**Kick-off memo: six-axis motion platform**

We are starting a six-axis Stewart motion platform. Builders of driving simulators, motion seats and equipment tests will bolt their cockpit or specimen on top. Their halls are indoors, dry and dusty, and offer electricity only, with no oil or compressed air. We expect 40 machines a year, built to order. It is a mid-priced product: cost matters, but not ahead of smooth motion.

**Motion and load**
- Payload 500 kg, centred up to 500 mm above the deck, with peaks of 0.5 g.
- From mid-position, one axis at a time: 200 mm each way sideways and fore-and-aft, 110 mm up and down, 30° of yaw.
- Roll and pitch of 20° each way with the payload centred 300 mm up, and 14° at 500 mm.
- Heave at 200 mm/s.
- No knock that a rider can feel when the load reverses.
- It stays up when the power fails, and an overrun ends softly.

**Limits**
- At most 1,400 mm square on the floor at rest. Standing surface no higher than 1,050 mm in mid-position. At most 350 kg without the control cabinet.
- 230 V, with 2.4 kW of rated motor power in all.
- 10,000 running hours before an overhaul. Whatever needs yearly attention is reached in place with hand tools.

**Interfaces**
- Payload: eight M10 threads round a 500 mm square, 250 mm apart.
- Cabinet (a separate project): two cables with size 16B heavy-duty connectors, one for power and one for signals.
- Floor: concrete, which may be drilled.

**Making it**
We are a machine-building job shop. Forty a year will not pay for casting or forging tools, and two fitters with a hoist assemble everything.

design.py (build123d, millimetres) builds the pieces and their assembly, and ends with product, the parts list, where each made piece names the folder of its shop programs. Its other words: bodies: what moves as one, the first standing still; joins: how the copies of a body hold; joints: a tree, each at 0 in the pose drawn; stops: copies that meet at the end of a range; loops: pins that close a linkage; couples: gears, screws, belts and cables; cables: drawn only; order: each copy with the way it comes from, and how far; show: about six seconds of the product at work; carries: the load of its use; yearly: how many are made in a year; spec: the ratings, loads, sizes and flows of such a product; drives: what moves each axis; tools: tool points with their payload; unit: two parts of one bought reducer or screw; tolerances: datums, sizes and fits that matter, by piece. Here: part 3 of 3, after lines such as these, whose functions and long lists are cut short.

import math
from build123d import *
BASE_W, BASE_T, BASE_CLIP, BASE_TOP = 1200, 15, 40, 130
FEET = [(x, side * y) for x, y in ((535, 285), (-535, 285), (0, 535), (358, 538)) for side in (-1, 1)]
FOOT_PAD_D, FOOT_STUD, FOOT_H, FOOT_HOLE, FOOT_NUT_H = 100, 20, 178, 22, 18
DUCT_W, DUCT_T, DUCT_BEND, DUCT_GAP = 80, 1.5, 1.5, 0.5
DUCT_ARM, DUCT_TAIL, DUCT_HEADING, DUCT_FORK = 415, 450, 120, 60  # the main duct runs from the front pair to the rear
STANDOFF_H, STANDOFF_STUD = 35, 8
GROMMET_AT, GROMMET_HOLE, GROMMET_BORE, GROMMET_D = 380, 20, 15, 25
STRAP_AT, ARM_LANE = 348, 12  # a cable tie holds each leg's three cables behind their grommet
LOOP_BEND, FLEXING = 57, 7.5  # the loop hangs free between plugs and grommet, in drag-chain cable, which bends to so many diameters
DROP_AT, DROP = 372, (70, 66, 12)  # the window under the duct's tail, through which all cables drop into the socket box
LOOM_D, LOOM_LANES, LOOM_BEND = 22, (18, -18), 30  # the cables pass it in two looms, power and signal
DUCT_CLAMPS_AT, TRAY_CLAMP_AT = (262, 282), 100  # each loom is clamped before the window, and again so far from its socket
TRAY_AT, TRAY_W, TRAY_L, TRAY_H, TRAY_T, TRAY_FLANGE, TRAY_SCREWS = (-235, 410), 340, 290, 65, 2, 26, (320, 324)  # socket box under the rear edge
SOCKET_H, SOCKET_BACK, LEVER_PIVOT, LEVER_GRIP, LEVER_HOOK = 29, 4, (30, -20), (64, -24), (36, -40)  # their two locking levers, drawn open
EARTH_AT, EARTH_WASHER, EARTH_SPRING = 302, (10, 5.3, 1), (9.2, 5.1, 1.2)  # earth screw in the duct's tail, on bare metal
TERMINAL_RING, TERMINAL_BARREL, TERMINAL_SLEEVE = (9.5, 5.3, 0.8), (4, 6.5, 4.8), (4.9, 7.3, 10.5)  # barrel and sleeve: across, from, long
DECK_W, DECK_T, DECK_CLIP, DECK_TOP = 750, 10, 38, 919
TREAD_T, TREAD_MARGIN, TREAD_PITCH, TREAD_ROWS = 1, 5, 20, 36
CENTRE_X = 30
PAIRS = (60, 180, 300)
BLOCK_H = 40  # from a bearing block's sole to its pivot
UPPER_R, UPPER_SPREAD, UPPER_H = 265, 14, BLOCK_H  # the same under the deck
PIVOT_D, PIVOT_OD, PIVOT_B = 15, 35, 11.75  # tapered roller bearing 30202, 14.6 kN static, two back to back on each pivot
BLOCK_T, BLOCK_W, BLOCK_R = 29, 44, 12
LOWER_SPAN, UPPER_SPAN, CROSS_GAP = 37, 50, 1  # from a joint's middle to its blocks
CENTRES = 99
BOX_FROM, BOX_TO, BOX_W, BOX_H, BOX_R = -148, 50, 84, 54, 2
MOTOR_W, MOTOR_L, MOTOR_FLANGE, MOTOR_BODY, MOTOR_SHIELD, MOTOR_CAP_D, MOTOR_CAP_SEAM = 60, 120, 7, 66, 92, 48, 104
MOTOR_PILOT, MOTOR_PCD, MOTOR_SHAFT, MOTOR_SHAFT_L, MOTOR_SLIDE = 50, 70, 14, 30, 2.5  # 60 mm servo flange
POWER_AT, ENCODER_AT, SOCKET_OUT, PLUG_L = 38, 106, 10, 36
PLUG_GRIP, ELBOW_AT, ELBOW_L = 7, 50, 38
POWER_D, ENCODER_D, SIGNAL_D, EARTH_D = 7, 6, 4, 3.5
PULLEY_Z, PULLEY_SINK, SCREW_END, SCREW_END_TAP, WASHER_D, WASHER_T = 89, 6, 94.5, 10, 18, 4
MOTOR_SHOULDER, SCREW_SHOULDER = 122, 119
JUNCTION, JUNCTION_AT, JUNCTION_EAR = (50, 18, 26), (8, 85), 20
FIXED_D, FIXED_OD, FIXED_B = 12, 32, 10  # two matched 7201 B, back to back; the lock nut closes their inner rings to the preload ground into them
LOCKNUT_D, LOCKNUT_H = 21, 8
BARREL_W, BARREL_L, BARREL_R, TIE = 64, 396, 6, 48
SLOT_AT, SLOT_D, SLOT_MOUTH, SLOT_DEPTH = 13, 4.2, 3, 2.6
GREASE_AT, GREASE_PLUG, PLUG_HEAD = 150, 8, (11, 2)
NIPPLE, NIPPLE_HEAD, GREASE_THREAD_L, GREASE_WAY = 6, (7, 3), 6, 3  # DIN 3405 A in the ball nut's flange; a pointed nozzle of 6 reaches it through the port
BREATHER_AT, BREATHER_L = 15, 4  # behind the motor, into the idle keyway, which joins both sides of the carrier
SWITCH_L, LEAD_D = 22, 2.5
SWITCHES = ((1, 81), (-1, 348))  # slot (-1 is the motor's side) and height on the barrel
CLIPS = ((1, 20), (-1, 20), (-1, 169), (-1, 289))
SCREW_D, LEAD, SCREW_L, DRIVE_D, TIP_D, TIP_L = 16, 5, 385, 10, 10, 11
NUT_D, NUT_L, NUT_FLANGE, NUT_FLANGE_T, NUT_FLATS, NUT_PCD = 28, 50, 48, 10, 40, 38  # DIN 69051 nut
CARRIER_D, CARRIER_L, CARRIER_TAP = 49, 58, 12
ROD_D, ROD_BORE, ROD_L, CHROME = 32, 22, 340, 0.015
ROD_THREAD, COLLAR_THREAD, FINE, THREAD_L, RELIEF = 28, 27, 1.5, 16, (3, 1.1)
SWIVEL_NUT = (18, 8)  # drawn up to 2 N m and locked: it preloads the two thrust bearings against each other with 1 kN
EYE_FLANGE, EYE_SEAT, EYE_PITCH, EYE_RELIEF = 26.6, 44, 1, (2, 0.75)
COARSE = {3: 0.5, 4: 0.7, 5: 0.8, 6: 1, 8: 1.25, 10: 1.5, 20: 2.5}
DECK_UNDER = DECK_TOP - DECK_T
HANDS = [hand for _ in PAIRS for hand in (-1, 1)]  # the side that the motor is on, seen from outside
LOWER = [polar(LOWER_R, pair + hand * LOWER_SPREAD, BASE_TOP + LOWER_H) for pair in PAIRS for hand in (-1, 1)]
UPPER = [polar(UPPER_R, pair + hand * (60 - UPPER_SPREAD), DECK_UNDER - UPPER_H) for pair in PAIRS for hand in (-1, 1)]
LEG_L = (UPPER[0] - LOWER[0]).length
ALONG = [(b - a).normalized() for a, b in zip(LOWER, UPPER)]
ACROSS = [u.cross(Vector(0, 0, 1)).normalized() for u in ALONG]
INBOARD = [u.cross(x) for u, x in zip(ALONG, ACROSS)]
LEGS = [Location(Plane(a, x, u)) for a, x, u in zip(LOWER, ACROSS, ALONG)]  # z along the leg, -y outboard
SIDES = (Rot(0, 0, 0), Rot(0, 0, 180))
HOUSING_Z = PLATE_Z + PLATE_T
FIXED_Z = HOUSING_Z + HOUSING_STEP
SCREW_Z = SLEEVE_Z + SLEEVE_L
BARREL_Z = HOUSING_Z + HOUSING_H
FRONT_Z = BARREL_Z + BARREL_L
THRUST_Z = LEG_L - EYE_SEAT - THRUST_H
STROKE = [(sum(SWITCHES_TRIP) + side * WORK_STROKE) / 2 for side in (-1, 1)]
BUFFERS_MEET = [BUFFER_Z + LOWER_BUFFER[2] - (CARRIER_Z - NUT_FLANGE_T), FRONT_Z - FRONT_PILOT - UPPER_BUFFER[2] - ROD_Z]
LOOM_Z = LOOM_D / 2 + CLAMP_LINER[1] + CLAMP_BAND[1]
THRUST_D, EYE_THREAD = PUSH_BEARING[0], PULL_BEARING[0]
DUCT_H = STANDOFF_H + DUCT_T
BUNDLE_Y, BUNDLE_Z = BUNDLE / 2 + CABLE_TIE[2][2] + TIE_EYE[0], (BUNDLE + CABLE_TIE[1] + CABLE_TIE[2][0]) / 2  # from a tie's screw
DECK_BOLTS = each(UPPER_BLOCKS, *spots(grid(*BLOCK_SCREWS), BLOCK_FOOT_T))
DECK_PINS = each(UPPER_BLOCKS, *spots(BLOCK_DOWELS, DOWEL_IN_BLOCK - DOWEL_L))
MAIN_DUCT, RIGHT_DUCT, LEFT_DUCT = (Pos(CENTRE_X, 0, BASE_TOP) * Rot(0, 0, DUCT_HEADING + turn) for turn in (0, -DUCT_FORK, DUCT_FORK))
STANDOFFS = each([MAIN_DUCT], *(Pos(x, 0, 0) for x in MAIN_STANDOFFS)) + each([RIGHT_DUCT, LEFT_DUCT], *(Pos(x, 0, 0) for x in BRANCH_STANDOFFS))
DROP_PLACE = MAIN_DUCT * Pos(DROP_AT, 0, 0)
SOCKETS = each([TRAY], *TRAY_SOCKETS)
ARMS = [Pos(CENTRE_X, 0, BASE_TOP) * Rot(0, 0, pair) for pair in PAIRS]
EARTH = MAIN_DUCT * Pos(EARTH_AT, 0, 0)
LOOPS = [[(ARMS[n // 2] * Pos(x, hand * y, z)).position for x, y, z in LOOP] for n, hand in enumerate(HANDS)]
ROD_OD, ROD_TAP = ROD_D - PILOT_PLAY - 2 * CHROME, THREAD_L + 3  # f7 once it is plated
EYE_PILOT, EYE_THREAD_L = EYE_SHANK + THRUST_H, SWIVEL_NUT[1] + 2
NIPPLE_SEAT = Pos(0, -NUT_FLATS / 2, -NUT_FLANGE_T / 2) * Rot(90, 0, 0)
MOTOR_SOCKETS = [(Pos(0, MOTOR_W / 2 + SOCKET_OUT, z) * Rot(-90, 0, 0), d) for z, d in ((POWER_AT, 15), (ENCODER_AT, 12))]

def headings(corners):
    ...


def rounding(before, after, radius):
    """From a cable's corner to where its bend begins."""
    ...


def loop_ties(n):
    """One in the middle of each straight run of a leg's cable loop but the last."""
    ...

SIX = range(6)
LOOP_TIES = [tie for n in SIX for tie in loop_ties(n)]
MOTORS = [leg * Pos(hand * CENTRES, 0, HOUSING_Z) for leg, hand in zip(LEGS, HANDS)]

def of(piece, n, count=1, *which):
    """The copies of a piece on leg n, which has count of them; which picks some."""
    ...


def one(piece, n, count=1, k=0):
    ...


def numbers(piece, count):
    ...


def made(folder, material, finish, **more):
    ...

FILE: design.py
def bought(name, material, finish, grams, **more):
    return {"bought": name, "material": material, "finish": finish, "grams": grams, **more}


def standard(name, finish="zinc steel"):
    return {"bought": name, "finish": finish}


def thread(male, d, pitch, start, end):
    start, end = (v if isinstance(v, list) else [0, 0, v] for v in (start, end))
    return {"male": male, "d": d, "pitch": pitch, "from": start, "to": end}


def xyz(v):
    return [round(c, 6) for c in v]


def point(frame, x, y, z):
    return (frame * Pos(x, y, z)).position


ALU, C45, GREY, BLACK, OXIDE = "aluminium 6061-T6", "steel C45", "#6a7083 paint", "#24252b anodised aluminium", "blackened steel"
MOTOR = "AC servo motor, 60 flange, 400 W 230 V, 1.27 N m (4.46 peak), 3000 rpm rated and 6000 rpm at most, with 24 V brake 1.5 N m and multi-turn absolute encoder"
BALL_SCREW = "ball screw and nut 16 x 5, thread 385 long, ends machined, 13.5 kN"
PIVOT = "tapered roller bearing 30202 to ISO 355, 15 x 35 x 11.75, 14.6 kN static, packed with grease for oscillation"
ANGULAR = "angular contact ball bearing 7201 B-2RS, 12 x 32 x 10, sealed, matched in pairs back to back (DB) with light preload"
THRUST, COUNTER = "thrust ball bearing 51101, 12 x 26 x 9", "thrust ball bearing 51100, 10 x 24 x 9"
CRIMP = "crimp ring terminal M5, blue, 1.5-2.5 mm2"
CLAMP = "rubber-lined loop clamp for a 22 loom, steel band 12 x 0.8, long tab for M5"

PIECES = {
    "Base plate": made("base_plate", "mild steel S235", GREY),
    "Main duct": made("main_duct", "steel DC01", GREY),
    "Right duct": made("right_duct", "steel DC01", GREY),
    "Left duct": made("left_duct", "steel DC01", GREY),
    "Lower block": made("block", C45, OXIDE),
    "Lower cross": made("lower_cross", C45, "zinc steel"),
    "Lower pin": made("lower_pin", C45, "bright steel"),
    "Pivot cap": made("pivot_cap", "stainless steel 303", "stainless steel"),
    "Clevis": made("clevis", C45, OXIDE),
    "Belt box": made("belt_box", ALU, BLACK),
    "Drive plate": made("drive_plate", ALU, BLACK),
    "Motor nut plate": made("motor_nut_plate", "mild steel S235", "zinc steel"),
    "Pulley washer": made("pulley_washer", "mild steel S235", "zinc steel"),
    "Label plate": made("label_plate", "PET", "white plastic"),
    "Bearing housing": made("bearing_housing", ALU, BLACK),
    "Bearing cover": made("bearing_cover", ALU, "aluminium"),
    "Lower buffer": made("lower_buffer", "rubber NBR", "black rubber"),
    "Upper buffer": made("upper_buffer", "rubber NBR", "black rubber"),
    "Barrel": made("barrel", "aluminium 6063-T6", "aluminium"),
    "Lead clip": made("lead_clip", "rubber EPDM", "black rubber"),
    "Front cap": made("front_cap", ALU, BLACK),
    "Rod bush": made("rod_bush", "phosphor bronze", "bronze"),
    "Tip guide": made("tip_guide", "acetal (POM)", "white plastic"),
    "Guide key": made("guide_key", "acetal (POM)", "white plastic"),
    "Nut carrier": made("nut_carrier", "aluminium 7075-T6", "aluminium", threads=[thread(False, ROD_THREAD, FINE, NUT_L - NUT_FLANGE_T + 1, CARRIER_L)]),

    "Rod": made("rod", C45, "chrome", threads=[thread(True, ROD_THREAD, FINE, -THREAD_L, -RELIEF[0]), thread(False, COLLAR_THREAD, FINE, ROD_L - ROD_TAP, ROD_L)]),
    "Swivel housing": made("swivel_housing", C45, OXIDE, threads=[thread(True, COLLAR_THREAD, FINE, -THREAD_L, -RELIEF[0])]),
    "Rod eye": made("rod_eye", "alloy steel 42CrMo4", "zinc steel", threads=[thread(True, EYE_THREAD, EYE_PITCH, -EYE_PILOT - EYE_THREAD_L, -EYE_PILOT - EYE_RELIEF[0])]),
    "Upper pin": made("upper_pin", C45, "bright steel"),
    "Upper cross": made("upper_cross", C45, "zinc steel"),
    "Upper block": made("block", C45, OXIDE),
    "Deck plate": made("deck_plate", ALU, "aluminium"),
    "Tread sheet": made("tread_sheet", "aluminium 5052-H32", "aluminium"),
    "Socket box": made("socket_box", "steel DC01", GREY),
    "Belt cover": made("belt_cover", "aluminium 5052-H32", BLACK),
    "Spindle washer": made("spindle_washer", "mild steel S235", "zinc steel"),
    "End cover": made("end_cover", "aluminium 5052-H32", BLACK),
    "Levelling foot": bought("levelling foot M20 x 140, steel pad 100, 2500 kg", "steel", "chrome", 1100, threads=[thread(True, FOOT_STUD, COARSE[20], 38, FOOT_H)]),
    "Base eye": bought("eye bolt DIN580 M10, 230 kg, steel C15E, painted", "forged steel C15E", "#50545f paint", 93, threads=[thread(True, 10, COARSE[10], -17, 0)]),
    "Deck eye": bought("small-pattern eye screw M6 x 11, ring 28 / 18, stainless A2", "stainless steel 304", "stainless steel", 22, threads=[thread(True, 6, COARSE[6], -11, 0)]),
    "Duct standoff": bought("male-female hexagon standoff M5 x 35 + 8, 8 across flats, steel", "steel", "zinc steel", 15,
                            threads=[thread(True, 5, COARSE[5], -STANDOFF_STUD, 0), thread(False, 5, COARSE[5], STANDOFF_H - 12, STANDOFF_H)]),
    "Grommet": bought("rubber grommet for a 20 mm hole, 20 x 15, 1.5 mm panel", "rubber", "black rubber", 1.9, flexible=True),
    "Cable tie": bought("cable tie 4.8 x 200, screw eye M5, nylon, 220 N", "pa66", "natural white nylon", 1.53),
    "Loop tie": bought("cable tie 3.6 x 140, nylon, 180 N", "pa66", "natural white nylon", 0.71, flexible=True),
    "Edge trim": bought("rubber U channel for a 15 mm edge, EPDM, by the metre", "rubber EPDM", "black rubber", 20, flexible=True),
    "Loom clamp": bought(CLAMP, "steel", "zinc steel", 8),
    "Loom clamp liner": bought(CLAMP, "rubber EPDM", "black rubber", 2, flexible=True),
    "Duct washer": bought("serrated lock washer M5, DIN 6798 A, 5.3 x 10 x 0.6", "spring steel", "zinc steel", 0.25),
    "Earth terminal": bought(CRIMP, "copper, tinned", "tin", 0.76),
    "Earth terminal sleeve": bought(CRIMP, "pvc", "blue plastic", 0.09),
    "Earth spring washer": bought("spring lock washer M5, DIN 127 B, 5.1 x 9.2 x 1.2", "spring steel", "zinc steel", 0.4),
    "Pivot shim": bought("shim ring 8 x 14 x 0.5, steel, DIN 988", "steel strip, cold rolled", "steel", 0.407),
    "Power socket": bought("heavy-duty connector size 16B, keyed, bulkhead housing with two locking levers and 40-pole insert, 250 V 10 A", "aluminium A380", "grey paint", 190),
    "Signal socket": bought("heavy-duty connector size 16B, keyed, bulkhead housing with two locking levers and 72-pole insert, 250 V 10 A", "aluminium A380", "grey paint", 200),
    "Servo motor": bought(MOTOR, "aluminium", "black paint", 1440, threads=[thread(True, d, 1, [0, MOTOR_W / 2 + 2, place.position.Z], xyz(place.position)) for place, d in MOTOR_SOCKETS]),
    "Servo motor shaft": bought(MOTOR, "steel", "bright steel", 58, threads=[thread(False, 5, COARSE[5], -MOTOR_SHAFT_L, 12 - MOTOR_SHAFT_L)]),
    "Rating plate": bought(MOTOR, "aluminium", "aluminium", 0.5),
    "Power plug": bought("keyed angled servo power plug M15, 6-pole, 250 V 10 A, sheathed metal shell with cable gland and bend-relief boot", "zinc", "black plastic", 60,
                         threads=[thread(False, MOTOR_SOCKETS[0][1], 1, -PLUG_GRIP, 0)]),
    "Encoder plug": bought("keyed encoder plug M12, 8-pole, shielded, sheathed metal shell with cable gland and bend-relief boot", "zinc", "black plastic", 20,
                           threads=[thread(False, MOTOR_SOCKETS[1][1], 1, -PLUG_GRIP, 0)]),
    "Motor key": bought("parallel key DIN6885 A 5 x 5 x 20, steel C45", C45, "bright steel", 3.7),
    "Spindle key": bought("parallel key DIN6885 A 3 x 3 x 22, steel C45", C45, "bright steel", 1.5),
    "Motor pulley": bought("timing pulley HTD 5M, 18 teeth, 20 mm belt, flanged, bore 14, keyway", C45, OXIDE, 80),
    "Spindle pulley": bought("timing pulley HTD 5M, 36 teeth, 20 mm belt, plain, bore 10, keyway", C45, OXIDE, 386),
    "Timing belt": bought("timing belt HTD 5M, 5 mm pitch, 20 wide, endless, 335 long, 67 teeth", "rubber", "black rubber", 24, flexible=True),
    "Ball screw": bought(BALL_SCREW, "bearing steel", "bright steel", 612,
                         threads=[thread(True, SCREW_D, LEAD, 0, SCREW_L), thread(True, FIXED_D, 1, SCREW_SHOULDER - SCREW_Z, FIXED_Z + 1 - SCREW_Z), thread(False, 4, COARSE[4], SCREW_END - SCREW_Z, SCREW_END + SCREW_END_TAP - SCREW_Z)]),
    "Ball nut": bought(BALL_SCREW, "bearing steel", "grey steel", 220,
                       threads=[thread(False, SCREW_D, LEAD, -NUT_FLANGE_T, NUT_L - NUT_FLANGE_T), thread(False, NIPPLE, COARSE[NIPPLE], xyz(NIPPLE_SEAT.position), xyz(point(NIPPLE_SEAT, 0, 0, -GREASE_THREAD_L - 2)))]),
    "Grease nipple": bought("funnel-type lubricating nipple DIN 3405 A, M6, 7 across flats", "steel", "zinc steel", 2, threads=[thread(True, NIPPLE, COARSE[NIPPLE], -GREASE_THREAD_L, 0)]),
    "Grease port plug": bought("threaded collar plug M8 x 6 with hexagon socket, nylon", "PA6", "black plastic", 0.5, threads=[thread(True, GREASE_PLUG, COARSE[GREASE_PLUG], -GREASE_THREAD_L, 0)]),
    "Bearing lock nut": bought("self-locking slotted bearing nut M12 x 1, 21 x 8", "steel", OXIDE, 13, threads=[thread(False, FIXED_D, 1, 0, LOCKNUT_H)]),
    "Fixed bearing outer ring": bought(ANGULAR, "bearing steel 100Cr6", "ground steel", 25),
    "Fixed bearing inner ring": bought(ANGULAR, "bearing steel 100Cr6", "ground steel", 11),
    "Seal sleeve": bought("hardened and ground inner ring IR 12 x 16 x 13", "bearing steel 100Cr6", "ground steel", 9),
    "Spindle seal": bought("rotary shaft seal 16 x 26 x 7, type A, nbr", "rubber", "black rubber", 5.5),
    "Pivot bearing outer ring": bought(PIVOT, "bearing steel 100Cr6", "ground steel", 16),
    "Pivot bearing inner ring": bought(PIVOT, "bearing steel 100Cr6", "ground steel", 34),
    "Inner sealing disc": bought("Nilos ring 30202 JV, steel 0.3", "steel strip, cold rolled", "zinc steel", 1.8),
    "Outer sealing disc": bought("Nilos ring 30202 AV, steel 0.3", "steel strip, cold rolled", "zinc steel", 2.1),
    "Thrust bearing housing washer": bought(THRUST, "bearing steel 100Cr6", "ground steel", 8),
    "Thrust bearing balls": bought(THRUST, "bearing steel 100Cr6 balls in a pressed steel cage", "bright steel", 5.5),
    "Thrust bearing shaft washer": bought(THRUST, "bearing steel 100Cr6", "ground steel", 8.4),
    "Counter bearing housing washer": bought(COUNTER, "bearing steel 100Cr6", "ground steel", 7.4),
    "Counter bearing balls": bought(COUNTER, "bearing steel 100Cr6 balls in a pressed steel cage", "bright steel", 5),
    "Counter bearing shaft washer": bought(COUNTER, "bearing steel 100Cr6", "ground steel", 7.6),
    "Swivel bush": bought("wrapped composite bush 12 x 14 x 10", "mild steel strip with sintered bronze and PTFE lining", "tin-plated steel", 3),
    "Swivel nut": bought("self-locking slotted bearing nut M10 x 1, 18 x 8", "steel", OXIDE, 9, threads=[thread(False, EYE_THREAD, EYE_PITCH, 0, SWIVEL_NUT[1])]),
    "Guide strip": bought("piston guide strip 10 x 1.5, filled PTFE, for a 50 bore", "PTFE", "brown plastic", 6, flexible=True),
    "Magnet ring": bought("split piston magnet ring 48 x 43 x 5, rubber-bonded ferrite", "rubber", "dark grey rubber", 6, flexible=True),
    "Rod wiper": bought("rod wiper 32 x 40 x 4/7, polyurethane in a steel case", "TPU", "black rubber", 4),
    "Limit switch": bought("magnetic cylinder switch for a 4 mm C-slot, 24 V, normally closed, with clamp screw and two-core lead", "PA6", "dark grey plastic", 3),
    "Junction box": bought("sensor junction box, two inputs, 24 V, with cord grips", "PA6", "black plastic", 25),
    "Breather": bought("sintered breather vent M5, nickel plated", "brass", "nickel", 2, threads=[thread(True, 5, COARSE[5], -BREATHER_L, 0)]),
    # The whole machine shakes: all other screws but the grease plugs and those that carry the earth get thread lock too, and so do the rod's two threads.
    "Foot nut": standard("ISO4032 M20"),
    "Duct screw": standard("ISO7380 M5x10"),
    "Tie screw": standard("ISO7380 M5x10"),
    "Earth screw": standard("ISO7380 M5x10"),
    "Earth washer": standard("ISO7089 M5"),
    "Socket screw": standard("ISO4762 M4x12"),
    "Socket nut": standard("CLINCH M4"),
    "Socket box screw": standard("ISO7380 M5x10"),
    "Loom clamp screw": standard("ISO7380 M5x10"),
    "Loom clamp nut": standard("CLINCH M5"),
    "Belt cover screw": standard("ISO7380 M3x8"),
    "End cover screw": standard("ISO7380 M3x8", OXIDE),
    "Tensioning screw": standard("ISO4762 M3x25", OXIDE),
    "Spindle end screw with thread lock": standard("ISO10642 M4x12"),
    "Block screw": standard("ISO4762 M6x20"),
    "Base dowel": standard("ISO2338 6x20", "bright steel"),
    "Deck dowel": standard("ISO2338 6x20", "bright steel"),
    "Pin set screw": standard("ISO4026 M6x8", OXIDE),
    "Pivot screw with thread lock": standard("ISO7380 M6x16"),
    "Clevis screw with thread lock": standard("ISO7380 M6x16"),
    "Box corner screw": standard("ISO4762 M5x20", OXIDE),
    "Box middle screw": standard("ISO4762 M5x25"),
    "Motor screw with thread lock": standard("ISO4762 M5x20"),
    "Pulley screw with thread lock": standard("ISO4762 M5x12"),
    "Cover screw with thread lock": standard("ISO4762 M4x16"),
    "Carrier screw with thread lock": standard("ISO4762 M5x20"),
    "Barrel screw": standard("ISO4762 M6x70"),
    "Front cap screw": standard("ISO4762 M6x30"),
    "Junction screw": standard("ISO7380 M3x8"),
    "Tip clip": standard("DIN6799 8", OXIDE),
    "Swivel O-ring": standard("ORING 24x1.5", "black rubber"),
    "Deck screw with thread lock": standard("ISO4762 M6x20"),
    "Blanking screw": standard("ISO7380 M6x10"),
}

OUTER, INNER = "Pivot bearing outer ring", "Pivot bearing inner ring"
CLOSURE = ("Outer sealing disc", "Pivot shim", "Pivot cap", "Pivot screw with thread lock")
THRUST_PARTS = ("housing washer", "balls", "shaft washer")


def on_leg(n, counts):
    return [copy for piece, count in counts.items() for copy in of(piece, n, count)]


def journals(n, *ends):
    return [copy for piece in (INNER, *CLOSURE) for copy in of(piece, n, 8, *ends)]


def races(n, *ends):
    return [copy for piece in ("Inner sealing disc", OUTER) for copy in of(piece, n, 8, *ends)]


def leg_bodies(n):
    cylinder = {"Clevis": 1, "Belt box": 1, "Clevis screw with thread lock": 4, "Breather": 1, "Drive plate": 1, "Box corner screw": 4, "Box middle screw": 2, "Servo motor": 1, "Power plug": 1,
                "Encoder plug": 1, "Motor nut plate": 1, "Motor screw with thread lock": 4, "Timing belt": 1, "Bearing housing": 1, "Fixed bearing outer ring": 2, "Bearing cover": 1,
                "Cover screw with thread lock": 4, "Lower buffer": 1, "Barrel": 1, "Barrel screw": 4, "Grease port plug": 1, "Front cap": 1, "Front cap screw": 4, "Rod bush": 1, "Upper buffer": 1,
                "Rod wiper": 1, "Limit switch": 2, "Lead clip": 4, "Junction box": 1, "Junction screw": 1, "Label plate": 1,
                "Belt cover": 1, "Belt cover screw": 4, "End cover": 1, "End cover screw": 2, "Tensioning screw": 1, "Rating plate": 1, "Spindle seal": 1}
    rod = {"Rod": 1, "Ball nut": 1, "Grease nipple": 1, "Nut carrier": 1, "Carrier screw with thread lock": 4, "Guide strip": 2, "Magnet ring": 1, "Guide key": 1, "Swivel housing": 1, "Swivel bush": 2,
           "Thrust bearing housing washer": 1, "Thrust bearing balls": 1, "Counter bearing housing washer": 1, "Counter bearing balls": 1}
    spindle = {"Ball screw": 1, "Fixed bearing inner ring": 2, "Bearing lock nut": 1, "Spindle key": 1, "Spindle pulley": 1, "Tip guide": 1, "Tip clip": 1,
               "Seal sleeve": 1, "Spindle washer": 1, "Spindle end screw with thread lock": 1}
    eye = {"Rod eye": 1, "Thrust bearing shaft washer": 1, "Counter bearing shaft washer": 1, "Swivel O-ring": 1, "Swivel nut": 1, "Upper pin": 1}
    return {
        f"lower cross {n + 1}": on_leg(n, {"Lower cross": 1, "Lower pin": 1}) + of("Pin set screw", n, 2, 0) + journals(n, 0, 1, 2, 3),
        f"cylinder {n + 1}": on_leg(n, cylinder) + races(n, 2, 3),
        f"rotor {n + 1}": on_leg(n, {"Servo motor shaft": 1, "Motor key": 1, "Motor pulley": 1, "Pulley washer": 1, "Pulley screw with thread lock": 1}),
        f"spindle {n + 1}": on_leg(n, spindle),
        f"rod {n + 1}": on_leg(n, rod),
        f"eye {n + 1}": on_leg(n, eye) + of("Pin set screw", n, 2, 1) + journals(n, 4, 5),
        f"upper cross {n + 1}": of("Upper cross", n) + races(n, 4, 5) + journals(n, 6, 7),
    }


def leg_joins(n):
    housings = [*of("Lower block", n, 2), *of("Clevis", n) * 2, *of("Upper cross", n) * 2, *of("Upper block", n, 2)]
    shafts = [one(piece, n) for piece in ("Lower cross", "Lower pin", "Upper pin", "Upper cross") for _ in SIDES]
    pressed = [*zip(of(OUTER, n, 8), housings), *zip(of(INNER, n, 8), shafts), *((dowel, "Deck plate-1") for dowel in of("Deck dowel", n, 4)),
               *((dowel, "Base plate-1") for dowel in of("Base dowel", n, 4)), *((clip, one("Barrel", n)) for clip in of("Lead clip", n, 4)), *((bush, one("Swivel housing", n)) for bush in of("Swivel bush", n, 2)),
               *((one(a, n), one(b, n)) for a, b in (("Rod bush", "Front cap"), ("Rod wiper", "Front cap"), ("Spindle seal", "Bearing cover"), ("Thrust bearing shaft washer", "Rod eye")))]
    glued = [(one(a, n), one(b, n)) for a, b in (("Lower buffer", "Bearing cover"), ("Upper buffer", "Front cap"), ("Label plate", "Belt box"))]
    seated = [one("Thrust bearing housing washer", n), one("Swivel housing", n), "rests"]  # free to centre itself, and shut in by the rod eye
    return [[*pair, "press"] for pair in pressed] + [[*pair, "glue"] for pair in glued] + [[switch, one("Barrel", n), "clamp"] for switch in of("Limit switch", n, 2)] + [seated]


def hinge(name, on, moves, at, axis, span=None):
    return {"name": name, "type": "hinge", "on": on, "moves": moves, "at": xyz(at), "axis": xyz(axis), **({"range": [-span, span]} if span else {})}


LOWER_SWING, UPPER_SWING = 25, 45  # just short of where metal meets
LOWER_LEAN, UPPER_LEAN = 30, 60  # more than the legs ask for; a pivot by itself leans further


def leg_joints(n):
    k, a, b = n + 1, LOWER[n], UPPER[n]
    return [
        hinge(f"lower lean {k}", "base", f"lower cross {k}", a, ACROSS[n], LOWER_LEAN),
        hinge(f"lower swing {k}", f"lower cross {k}", f"cylinder {k}", a, INBOARD[n], LOWER_SWING),
        {"name": f"leg {k}", "type": "slide", "on": f"cylinder {k}", "moves": f"rod {k}", "at": xyz(point(LEGS[n], 0, 0, FRONT_Z)), "axis": xyz(ALONG[n]), "range": STROKE},
        hinge(f"spindle {k}", f"cylinder {k}", f"spindle {k}", point(LEGS[n], 0, 0, FIXED_Z + FIXED_B), ALONG[n]),
        hinge(f"rotor {k}", f"cylinder {k}", f"rotor {k}", MOTORS[n].position, ALONG[n]),
        hinge(f"twist {k}", f"rod {k}", f"eye {k}", point(LEGS[n], 0, 0, THRUST_Z), ALONG[n]),
        hinge(f"upper swing {k}", f"eye {k}", f"upper cross {k}", b, INBOARD[n], UPPER_SWING),
    ]


# ---------------------------------------------------------------- order of assembly
def put(copies, way=None, travel=None, **more):
    copies = [copies] if isinstance(copies, str) else copies
    return {"put": copies, **({"from": xyz(way), "travel": travel} if way is not None else {}), **more}


def group(name, steps, way, travel):
    return [{"group": name, "steps": steps}, put("@" + name, way, travel)]


def pivot_bearing(n, end, way):
    return [put([one(piece, n, 8, end) for piece in pieces], way * (-1) ** end, 15) for pieces in (["Inner sealing disc"], [OUTER, INNER])]


def close_pivots(n, way, *ends):
    return [put(one(piece, n, 8, end), way * (-1) ** end, 20) for end in ends for piece in CLOSURE]


def free_end(n):
    """The end of a leg's lean pivots that a driver reaches on the machine. It is shimmed and closed last, once the blocks sit on their dowels and are screwed down."""
    return (1 - HANDS[n]) // 2


def hang_blocks(n, block, first, closed):
    steps = []
    for k in (0, 1):
        steps += group(f"{block.lower()} {2 * n + k + 1}", [put(one(block, n, 2, k)), *pivot_bearing(n, first + k, ACROSS[n])], ACROSS[n] * (-1) ** k, 35)
    return steps + close_pivots(n, ACROSS[n], first + closed)


def leg_order(n):
    k, u, y, up = n + 1, ALONG[n], INBOARD[n], Vector(0, 0, 1)
    away, port = ACROSS[n] * -HANDS[n], y * HANDS[n]

    def fit(piece, way=None, travel=None, count=1, **more):
        return put(of(piece, n, count), way, travel, **more)

    def singly(pieces, way, travel):
        return [put([one(piece, n, 2, j) for piece in pieces], way, travel) for j in (0, 1)]

    lower_joint = [fit("Clevis"), *pivot_bearing(n, 2, y), *pivot_bearing(n, 3, y), fit("Lower cross", -u, 45), fit("Lower pin", y, 70), put(one("Pin set screw", n, 2, 0), -u, 15),
                   *close_pivots(n, y, 2, 3), *hang_blocks(n, "Lower block", 0, 1 - free_end(n))]  # a pin's set screw is tightened after its caps
    housing = [fit("Bearing housing"), *singly(("Fixed bearing outer ring", "Fixed bearing inner ring"), u, 50), *group(f"bearing cover {k}", [fit("Bearing cover"), fit("Spindle seal", -u, 12)], u, 30),
               fit("Cover screw with thread lock", u, 20, 4), fit("Lower buffer", u, 10)]
    front = [fit("Front cap"), fit("Rod bush", -u, 30), fit("Rod wiper", u, 10), fit("Upper buffer", -u, 10)]
    motor = [put([one(piece, n) for piece in ("Servo motor", "Servo motor shaft", "Rating plate")]), fit("Motor key", away, 10), fit("Power plug", y, 12), fit("Encoder plug", y, 12)]
    # The 51101 comes apart: its shaft washer is pressed onto the bare eye with a sleeve, the eye's crown on the anvil, so that no force passes the balls.
    eye = [fit("Rod eye"), fit("Swivel O-ring", -u, 60), fit("Thrust bearing shaft washer", -u, 60)]
    swivel = [fit("Swivel housing"), put(one("Swivel bush", n, 2, 0), u, 30), put(one("Swivel bush", n, 2, 1), -u, 15), put([one("Thrust bearing " + part, n) for part in THRUST_PARTS[:2]], u, 20),
              *group(f"rod eye {k}", eye, u, 62), put([one("Counter bearing " + part, n) for part in THRUST_PARTS], -u, 22), fit("Swivel nut", -u, 15)]
    frame = [fit("Upper cross"), *pivot_bearing(n, 4, y), *pivot_bearing(n, 5, y)]
    in_slots = sorted([*zip(SWITCHES, of("Limit switch", n, 2)), *zip(CLIPS, of("Lead clip", n, 4))], key=lambda item: item[0][1])
    cylinder = [
        put([one("Ball screw", n), one("Ball nut", n)]), fit("Grease nipple", port, 10), fit("Nut carrier", u, 230), fit("Carrier screw with thread lock", -u, 25, 4), fit("Guide strip", count=2, in_place="wound"),
        fit("Magnet ring", in_place="opened"), fit("Guide key", away, 10), fit("Tip guide", u, 15), fit("Tip clip", -away, 15), fit("Rod", u, 190), fit("Seal sleeve", -u, 75),
        *group(f"fixed bearing {k}", housing, -u, 100), fit("Bearing lock nut", -u, 35), fit("Spindle key", away, 8), fit("Barrel", u, 570), fit("Drive plate", -u, 35), fit("Barrel screw", -u, 75, 4),
        *(put(copy, u, BARREL_L + SWITCH_L - height) for (_, height), copy in in_slots), fit("Grease port plug", port, 10), fit("Breather", -away, 10),
        *group(f"front cap {k}", front, u, 185), fit("Front cap screw", u, 40, 4),
        *group(f"motor {k}", motor, u, 35), fit("Motor nut plate", -u, 30), fit("Motor screw with thread lock", u, 25, 4), fit("Tensioning screw", -away, 32),
        fit("Motor pulley", -u, 30), fit("Spindle pulley", -u, 30),
        fit("Timing belt", in_place="wound"),  # looped over the flanged pulley, slid over the plain one, and tensioned before the motor's screws are tightened
        fit("Pulley washer", -u, 10), fit("Pulley screw with thread lock", -u, 15), fit("Spindle washer", -u, 10), fit("Spindle end screw with thread lock", -u, 15),  # each pulley held in a strap wrench
        *group(f"swivel {k}", swivel, u, 40), *group(f"upper cross {k}", frame, u, 45), fit("Upper pin", y, 60), put(one("Pin set screw", n, 2, 1), u, 20), *close_pivots(n, y, 4, 5),
        *hang_blocks(n, "Upper block", 6, 1 - free_end(n)),
    ]
    box = [fit("Belt box"), fit("Belt cover", -u, 5), fit("Belt cover screw", -u, 12, 4), fit("End cover", away, 5), fit("End cover screw", away, 12, 2),
           fit("Junction box", -y, 10), fit("Junction screw", -y, 12), fit("Label plate", -y, 5)]
    return [
        fit("Base dowel", up, 15, 4), *group(f"lower joint {k}", lower_joint, up, 15), fit("Block screw", up, 25, 8), *close_pivots(n, ACROSS[n], free_end(n)), *group(f"belt box {k}", box, u, 10),
        fit("Clevis screw with thread lock", u, 70, 4), *group(f"cylinder {k}", cylinder, u, 35), fit("Box corner screw", u, 30, 4), fit("Box middle screw", u, 30, 2),
    ]


# A belt is changed on the machine, with the deck propped: both covers off, the motor slackened, its pulley drawn down into the floor's window,
# and the belt slid off the spindle's pulley and out under it through the end window.


def fasten_to_deck(n):
    """One leg at a time is swung up to the hoisted deck plate: its blocks go onto their dowels, are screwed fast from below, and the pivot gets its last shim."""
    way_in = [[0, 0, -2 * BLOCK_H], xyz(ACROSS[n].cross(Vector(0, 0, 1)) * BASE_W)]
    return [put(of("Deck screw with thread lock", n, 8), path=way_in), *close_pivots(n, ACROSS[n], 6 + free_end(n))]


def clamp_looms(*which):
    """The clamps are already round the looms"""
    up = Vector(0, 0, 1)
    return [step for k in which for step in (put([f"Loom clamp-{k}", f"Loom clamp liner-{k}"], up, 10), put(f"Loom clamp screw-{k}", up, 15))]


def order():
    up, feet = Vector(0, 0, 1), len(FEET)
    rear = Vector(0, 1, 0)
    sockets = [put("Socket box-1"), put(numbers("Socket nut", 8), path=[[0, -10, 0], [0, 0, TRAY_H]]), put(numbers("Loom clamp nut", 2), -up, 5),
               put(["Power socket-1", "Signal socket-1"], rear, 35), put(numbers("Socket screw", 8), rear, 55), *clamp_looms(3, 4)]
    steps = [put("Base plate-1"), put("Edge trim-1", in_place="wound"), *group("socket box", sockets, -up, 10), put(numbers("Socket box screw", 4), -up, TRAY_H + 10)]  # the base lies on trestles
    for k in range(1, feet + 1):
        steps += group(f"foot {k}", [put(f"Levelling foot-{k}"), put(f"Foot nut-{k}", up, 90)], -up, 70)
    steps += [put(of("Foot nut", 1, feet), up, 55), put(numbers("Base eye", 4), up, 20), put(numbers("Duct standoff", len(STANDOFFS)), up, 12)]
    steps += [put(numbers("Cable tie", 6), up, 10), put(numbers("Tie screw", 6), up, 15), put("Earth washer-1", up, 5), put(["Earth terminal-1", "Earth terminal sleeve-1"], up, 5),
              put("Earth spring washer-1", up, 5), put("Earth screw-1", up, 15), *clamp_looms(1, 2)]
    steps += [step for n in SIX for step in leg_order(n)]
    for duct, pair in (("Main duct-1", 2), ("Right duct-1", 0), ("Left duct-1", 1)):  # each slides in through the gap that faces its pair of legs
        # the grommets are already on the cables, and the duct drops over them
        name, out = duct[:-2].lower(), point(ARMS[pair], -BASE_W, 0, 0) - ARMS[pair].position
        steps += [{"group": name, "steps": [put(duct), put(of("Grommet", pair, 2), -up, GROMMET_D + 5)]}, put("@" + name, path=[[0, 0, DUCT_H + 5], xyz(out)])]
    steps += [put(numbers("Duct washer", len(STANDOFFS)), up, 5), put(numbers("Duct screw", len(STANDOFFS)), up, 15), put(numbers("Loop tie", len(LOOP_TIES)), in_place="tied")]
    steps += group("deck plate", [put("Deck plate-1"), put(numbers("Deck dowel", len(DECK_PINS)), -up, 15)], up, 20)
    steps += [step for n in SIX for step in fasten_to_deck(n)]
    # The tread is rolled flat onto a full bed of two-part epoxy, which fills its lugs; both faces are abraded and degreased.
    return steps + [put("Tread sheet-1", up, 10), put(["Deck eye-1", *numbers("Blanking screw", 2)], up, 15)]


# ---------------------------------------------------------------- cables
MAIN_LANES, GATHER = (19, 28, 10), (80, 225)  # the cables' lanes in the main duct, and the stretch over which they gather into the looms; those that cross there are drawn straight
# a cable's place in the leg's bundle, its height in the duct, its loom, and its radius and turn in the loom
POWER_WAY, ENCODER_WAY, SIGNAL_WAY = ((0, -3), 12, 0, 7.5, 0), ((0, 3.5), 19, 1, 6, 0), ((4.2, 0.7), 24.5, 1, 9, 30)
POWER_ARC, ENCODER_ARC, SIGNAL_ARC = (72, 60), (42, 80), (110, 60)  # each cable's free arc: its two corners, from the leg and from the loop
LOOM_TURNS = (270, 210, 30, 90, 150, 330)  # each leg's place round a loom
EARTH_WAY = ((-48, 3), (-22, 9), (-22, -45))  # the earth wire's corners, from the window's middle and above the base


def route(d, finish, corners):
    """A cable through (body, corner, radius): it runs straight, and rounds each corner."""
    ways = headings([at for _, at, _ in corners])
    through = [[corners[0][0], xyz(corners[0][1]), xyz(ways[0])]]
    for (body, at, radius), before, after in zip(corners[1:], ways, ways[1:]):
        reach = max(rounding(before, after, radius), 1)
        for spot, way in ((at - before * reach, before), (at + after * reach, after)):
            if (spot - Vector(through[-1][1])).dot(way) > 1:
                through.append([body, xyz(spot), xyz(way)])
    return {"d": d, "finish": finish, "through": through + [[corners[-1][0], xyz(corners[-1][1]), xyz(ways[-1])]]}


def strand(corners, bend, shift):
    """One cable of a bundle that runs through these corners without twisting; it starts shift off the bundle's middle."""
    ways = headings(corners)
    own = [("base", corners[0] + shift, bend)]
    for at, before, after in zip(corners[1:], ways, ways[1:] + ways[-1:]):
        mitred = shift - before * (shift.dot(after) / (1 + before.dot(after)))
        own.append(("base", at + mitred, bend - shift.dot(after) / max(before.cross(after).length, 0.01)))
        shift = mitred - after * mitred.dot(after)
    return own


def loom(k):
    """The middle of a loom: through its clamp in the duct, down the window, across the socket box, and through its second clamp to its socket."""
    lane, floor = LOOM_LANES[k], LOOM_Z + TRAY_T - TRAY_H / 2
    duct = [point(MAIN_DUCT, x, lane, z) for x, z in ((GATHER[1], LOOM_Z), (DUCT_CLAMPS_AT[k], LOOM_Z), (DROP_AT, LOOM_Z), (DROP_AT, floor - BASE_T - TRAY_H / 2))]
    box = ((floor, TRAY_CLAMP_AT + LOOM_BEND), (floor, TRAY_CLAMP_AT), (floor, TRAY_CLAMP_AT - LOOM_D), (0, SOCKET_BACK + LOOM_D), (0, SOCKET_BACK))
    return duct + [point(SOCKETS[k], 0, y, z) for y, z in box]


def to_socket(n, d, lead, shift, height, k, radius, turn):
    """Into a leg's loop, which it joins straight over lead, through the grommet and the tie behind it, and along the ducts into its loom."""
    arm, hand, bend, arm_lane = ARMS[n // 2], HANDS[n], 3 * d + 1, ARM_LANE - shift[0]
    middle = [at for corner, tie in zip(LOOPS[n], loop_ties(n)) for at in (corner, tie.position)] + LOOPS[n][-2:]
    _, *loop, (_, start, _) = strand(middle[::-1], LOOP_BEND, point(arm, shift[0], 0, shift[1]) - arm.position)
    loop = [("base", start - headings(middle)[0] * lead, FLEXING * d), *reversed(loop)]
    inside = [("base", point(arm, x, hand * arm_lane, z), bend) for x, z in ((GROMMET_AT + shift[0], BUNDLE_Z + shift[1]), (STRAP_AT - 20, BUNDLE_Z + shift[1]), (STRAP_AT - 80, height))]
    fork = math.radians(PAIRS[n // 2] - DUCT_HEADING)
    if n // 2 == 2:
        lane, x = -hand * MAIN_LANES[2], -DUCT_W
    else:
        side = math.copysign(1, fork)
        lane = side * MAIN_LANES[hand * side < 0]
        x = (lane * math.cos(fork) - hand * arm_lane) / math.sin(fork)
    in_loom = point(MAIN_DUCT * Rot(LOOM_TURNS[n] + turn, 0, 0), 0, radius, 0) - MAIN_DUCT.position
    return loop + inside + [("base", point(MAIN_DUCT, at, lane, height), bend) for at in (x, GATHER[0])] + strand(loom(k), LOOM_BEND, in_loom)


def leg_cables(n):
    body, hand = f"cylinder {n + 1}", HANDS[n]
    plug_y, wall = MOTOR_W / 2 + SOCKET_OUT, -(BOX_W + JUNCTION[1]) / 2
    box_x, box_z = JUNCTION_AT
    power_z, encoder_z = HOUSING_Z + POWER_AT, HOUSING_Z + ENCODER_AT

    def leg(radius, *corners):
        return [(body, point(LEGS[n], hand * x, y, z), radius) for x, y, z in corners]

    power = leg(FLEXING * POWER_D, (CENTRES, plug_y + ELBOW_AT, power_z - ELBOW_L), (CENTRES, plug_y + ELBOW_AT, power_z - ELBOW_L - POWER_ARC[0]))
    encoder = leg(FLEXING * ENCODER_D, (CENTRES, plug_y + PLUG_L, encoder_z), (CENTRES, plug_y + PLUG_L + ENCODER_ARC[0], encoder_z))
    signal = leg(FLEXING * SIGNAL_D, (hand * box_x + JUNCTION[0] / 2, wall, box_z), (68, wall, box_z), (60, wall, power_z), (60, SIGNAL_ARC[0], power_z))
    cables = [route(POWER_D, "black rubber", power + to_socket(n, POWER_D, POWER_ARC[1], *POWER_WAY)),
              route(ENCODER_D, "black rubber", encoder + to_socket(n, ENCODER_D, ENCODER_ARC[1], *ENCODER_WAY)),
              route(SIGNAL_D, "black rubber", signal + to_socket(n, SIGNAL_D, SIGNAL_ARC[1], *SIGNAL_WAY))]
    for slot, height in SWITCHES:
        x, y = -slot * SLOT_AT, SLOT_DEPTH - BARREL_W / 2
        cables.append(route(LEAD_D, "white plastic", leg(8, (x, y, BARREL_Z + height - SWITCH_L / 2), (x, y, BARREL_Z + 4), (x, y - 13, BARREL_Z - 3), (x - 26, wall + 3 + 3 * slot, HOUSING_Z + 10 + 3 * slot),
                                                         (-60 - 3 * slot, wall, HOUSING_Z + 3 * slot), (-60 - 3 * slot, wall, box_z - 4 * slot), (hand * box_x - JUNCTION[0] / 2, wall, box_z - 4 * slot))))
    return cables


def earth_wire():
    """Down the window between the looms, and on in the middle of the power loom."""
    start = point(EARTH, sum(TERMINAL_BARREL[1:]), 0, EARTH_WASHER[2] + TERMINAL_BARREL[0] / 2)
    corners = [start, *(point(DROP_PLACE, x, 0, z) for x, z in EARTH_WAY), *loom(0)[4:]]
    return route(EARTH_D, "green plastic", [("base", at, 3 * EARTH_D + 1) for at in corners])


# ---------------------------------------------------------------- the show
def pose(x=0, y=0, z=0, roll=0, pitch=0, yaw=0):
    """The six strokes that give the deck this place."""
    middle = Vector(CENTRE_X, 0, DECK_UNDER - UPPER_H)
    deck = Pos(middle + Vector(x, y, z)) * Rot(roll, pitch, yaw)
    return {f"leg {n + 1}": round((point(deck, *(UPPER[n] - middle)) - LOWER[n]).length - LEG_L, 1) for n in SIX}


PAYLOAD, THRUST_RATED, THRUST_PEAK, SPEED = 500, 2700, 9500, 250  # kg; N from 1.27 and 4.46 N m through 2 : 1 at 85%, up to 125 mm/s; mm/s at 6000 rpm, with half the thrust
# Load chart: the controller takes the payload's mass and centre, and allows only poses in which no leg holds over 2500 N at rest (the brake holds 3770)
# and every pivot stays 5 degrees short of its range. With 500 kg centred 150, 300 or 500 above the deck that leaves 30, 22 or 16 degrees of roll and pitch,
# and all of the travel in x, y and z, one axis at a time. Speed is held to what a quick stop in 8 mm brakes with 6500 N on a leg.
# The drives' peak leaves the pivots' bearings a static safety of 2 at 27 degrees of swing. Each foot is anchored to the floor through its pad before the machine runs loaded.
SHOW = [pose(), pose(z=120), pose(z=-80), pose(x=100, pitch=15), pose(y=100, roll=-15), pose(x=-50, y=-30, z=20, pitch=-8, yaw=22), pose()]


def show_move(start, end):
    """The longest stroke averages the motors' rated speed, half of their top speed."""
    return {"move": end, "seconds": round(max(abs(end[leg] - start[leg]) for leg in end) / (SPEED / 2), 1)}


product = {
    "name": "Six-axis Stewart motion platform",
    "yearly": 40,
    "pieces": PIECES,
    "bodies": {
        "base": ["Base plate-1"],
        **{body: parts for n in SIX for body, parts in leg_bodies(n).items()},
        "deck": ["Deck plate-1", "Tread sheet-1", "Deck eye-1", *numbers("Blanking screw", 2), *numbers("Deck screw with thread lock", len(DECK_BOLTS)), *numbers("Upper block", 12), *numbers("Deck dowel", len(DECK_PINS)),
                 *(copy for n in SIX for copy in races(n, 6, 7))],
    },
    "joins": [*(join for n in SIX for join in leg_joins(n)), ["Tread sheet-1", "Deck plate-1", "glue"], ["Edge trim-1", "Base plate-1", "glue"],
              *([nut, "Socket box-1", "press"] for nut in numbers("Socket nut", 8) + numbers("Loom clamp nut", 2))],
    "joints": [*(joint for n in SIX for joint in leg_joints(n)), hinge("upper lean 1", "upper cross 1", "deck", UPPER[0], ACROSS[0], UPPER_LEAN)],
    "loops": [{"between": [f"upper cross {n + 1}", "deck"], "at": xyz(UPPER[n] + ACROSS[n] * side * (UPPER_SPAN + BLOCK_T - PIVOT_B / 2)), "axis": xyz(ACROSS[n])}
              for n in SIX[1:] for side in (1, -1)],  # one at each trunnion
    "couples": [couple for n in SIX for couple in (
        {"follows": f"spindle {n + 1}", "drive": f"leg {n + 1}", "ratio": -360 / LEAD, "between": [one("Ball screw", n), one("Ball nut", n)], "unit": True},
        {"follows": f"rotor {n + 1}", "drive": f"spindle {n + 1}", "between": [one("Motor pulley", n), one("Spindle pulley", n)], "belt": one("Timing belt", n)})],
    # A leg's range is the controller's; the limit switches and then the buffers, 291 apart, lie beyond it
    "stops": [stop for n in SIX for stop in (
        {"joint": f"leg {n + 1}", "at": BUFFERS_MEET[0], "between": [one("Ball nut", n), one("Lower buffer", n)]},
        {"joint": f"leg {n + 1}", "at": BUFFERS_MEET[1], "between": [one("Nut carrier", n), one("Upper buffer", n)]})],
    "drives": [{"joint": f"leg {n + 1}", "by": [one("Servo motor", n), one("Servo motor shaft", n)], "rated": THRUST_RATED, "peak": THRUST_PEAK, "speed": SPEED, "brake": True} for n in SIX],
    "carries": [{"on": ["Deck plate-1"], "newtons": round(PAYLOAD * 9.81)}],
    "tools": [{"on": "Tread sheet-1", "at": [CENTRE_X, 0, DECK_TOP + TREAD_T], "payload_kg": PAYLOAD}],

    # The drives stand in a cabinet of their own; its cables end at the two sockets in the base's rear edge.
    # 230 V AC, 16 A: isolator, breaker, 30 mA type B RCD, filter and two safety contactors feed six servo drives with braking resistors, 2.8 A rated and 9.8 A peak each.
    # 24 V DC, 5 A, fused: six brake relays (0.3 A each) and twelve limit switches. 5 V, 0.2 A from each drive: its encoder.
    # Motor n: drive n, U V W PE, 4 x 0.75 mm2 in power cable n, power socket (10 A a pole). Brake n: relay n, two cores of the same cable.
    # Encoder n: drive n, three shielded pairs, signal socket. Limit switches of leg n: white leads, junction box, signal cable n, signal socket, the limit inputs of drive n.
    # Earth: each motor by its power cable; the base by a 2.5 mm2 wire from the power socket's earth contact to the earth screw;
    # each duct from the base by two standoffs or more, with serrated washers on bare seats; the socket box by its four screws.
    # Each drive guards its motor against overload by its I2t model.
    # The stop button, on the cabinet and the operator's desk, and the gate switch of the fence give a stop of category 1: the drives brake to rest, the brakes fall in,
    # and after 0.3 s the safety relay opens both contactors. At a mains failure the drives short the windings while the brakes fall in.
    # A limit switch, a drive fault or 2 mm of following error on one leg stops all six.
    # Legs at opposite ends would overrun the pivots, so no drive is jogged alone: jogging moves the deck, and keeps to the load chart too.
    # After a change of belt, motor or plugs the controller runs only when it has proved them, with the deck empty and thrust held to 500 N:
    # all six legs creep in together, each lower switch must open within 1 mm of its encoder's value, and each leg then leaves its own switch in turn.
    "cables": [*(cable for n in SIX for cable in leg_cables(n)), earth_wire()],
    # The blocks of a joint are lined up on a ground bar and screwed down; only then are the dowel holes drilled and reamed, through the plate's pilots into the solid blocks.
    "tolerances": {"together": [["Base plate", "Lower block"], ["Deck plate", "Upper block"]]},
    "order": order(),
    "show": [show_move(start, end) for start, end in zip(SHOW, SHOW[1:])],
    "spec": {"grams": 300000, "size": [BASE_W, BASE_W, None], "volts": 230, "watts": 2400},
}
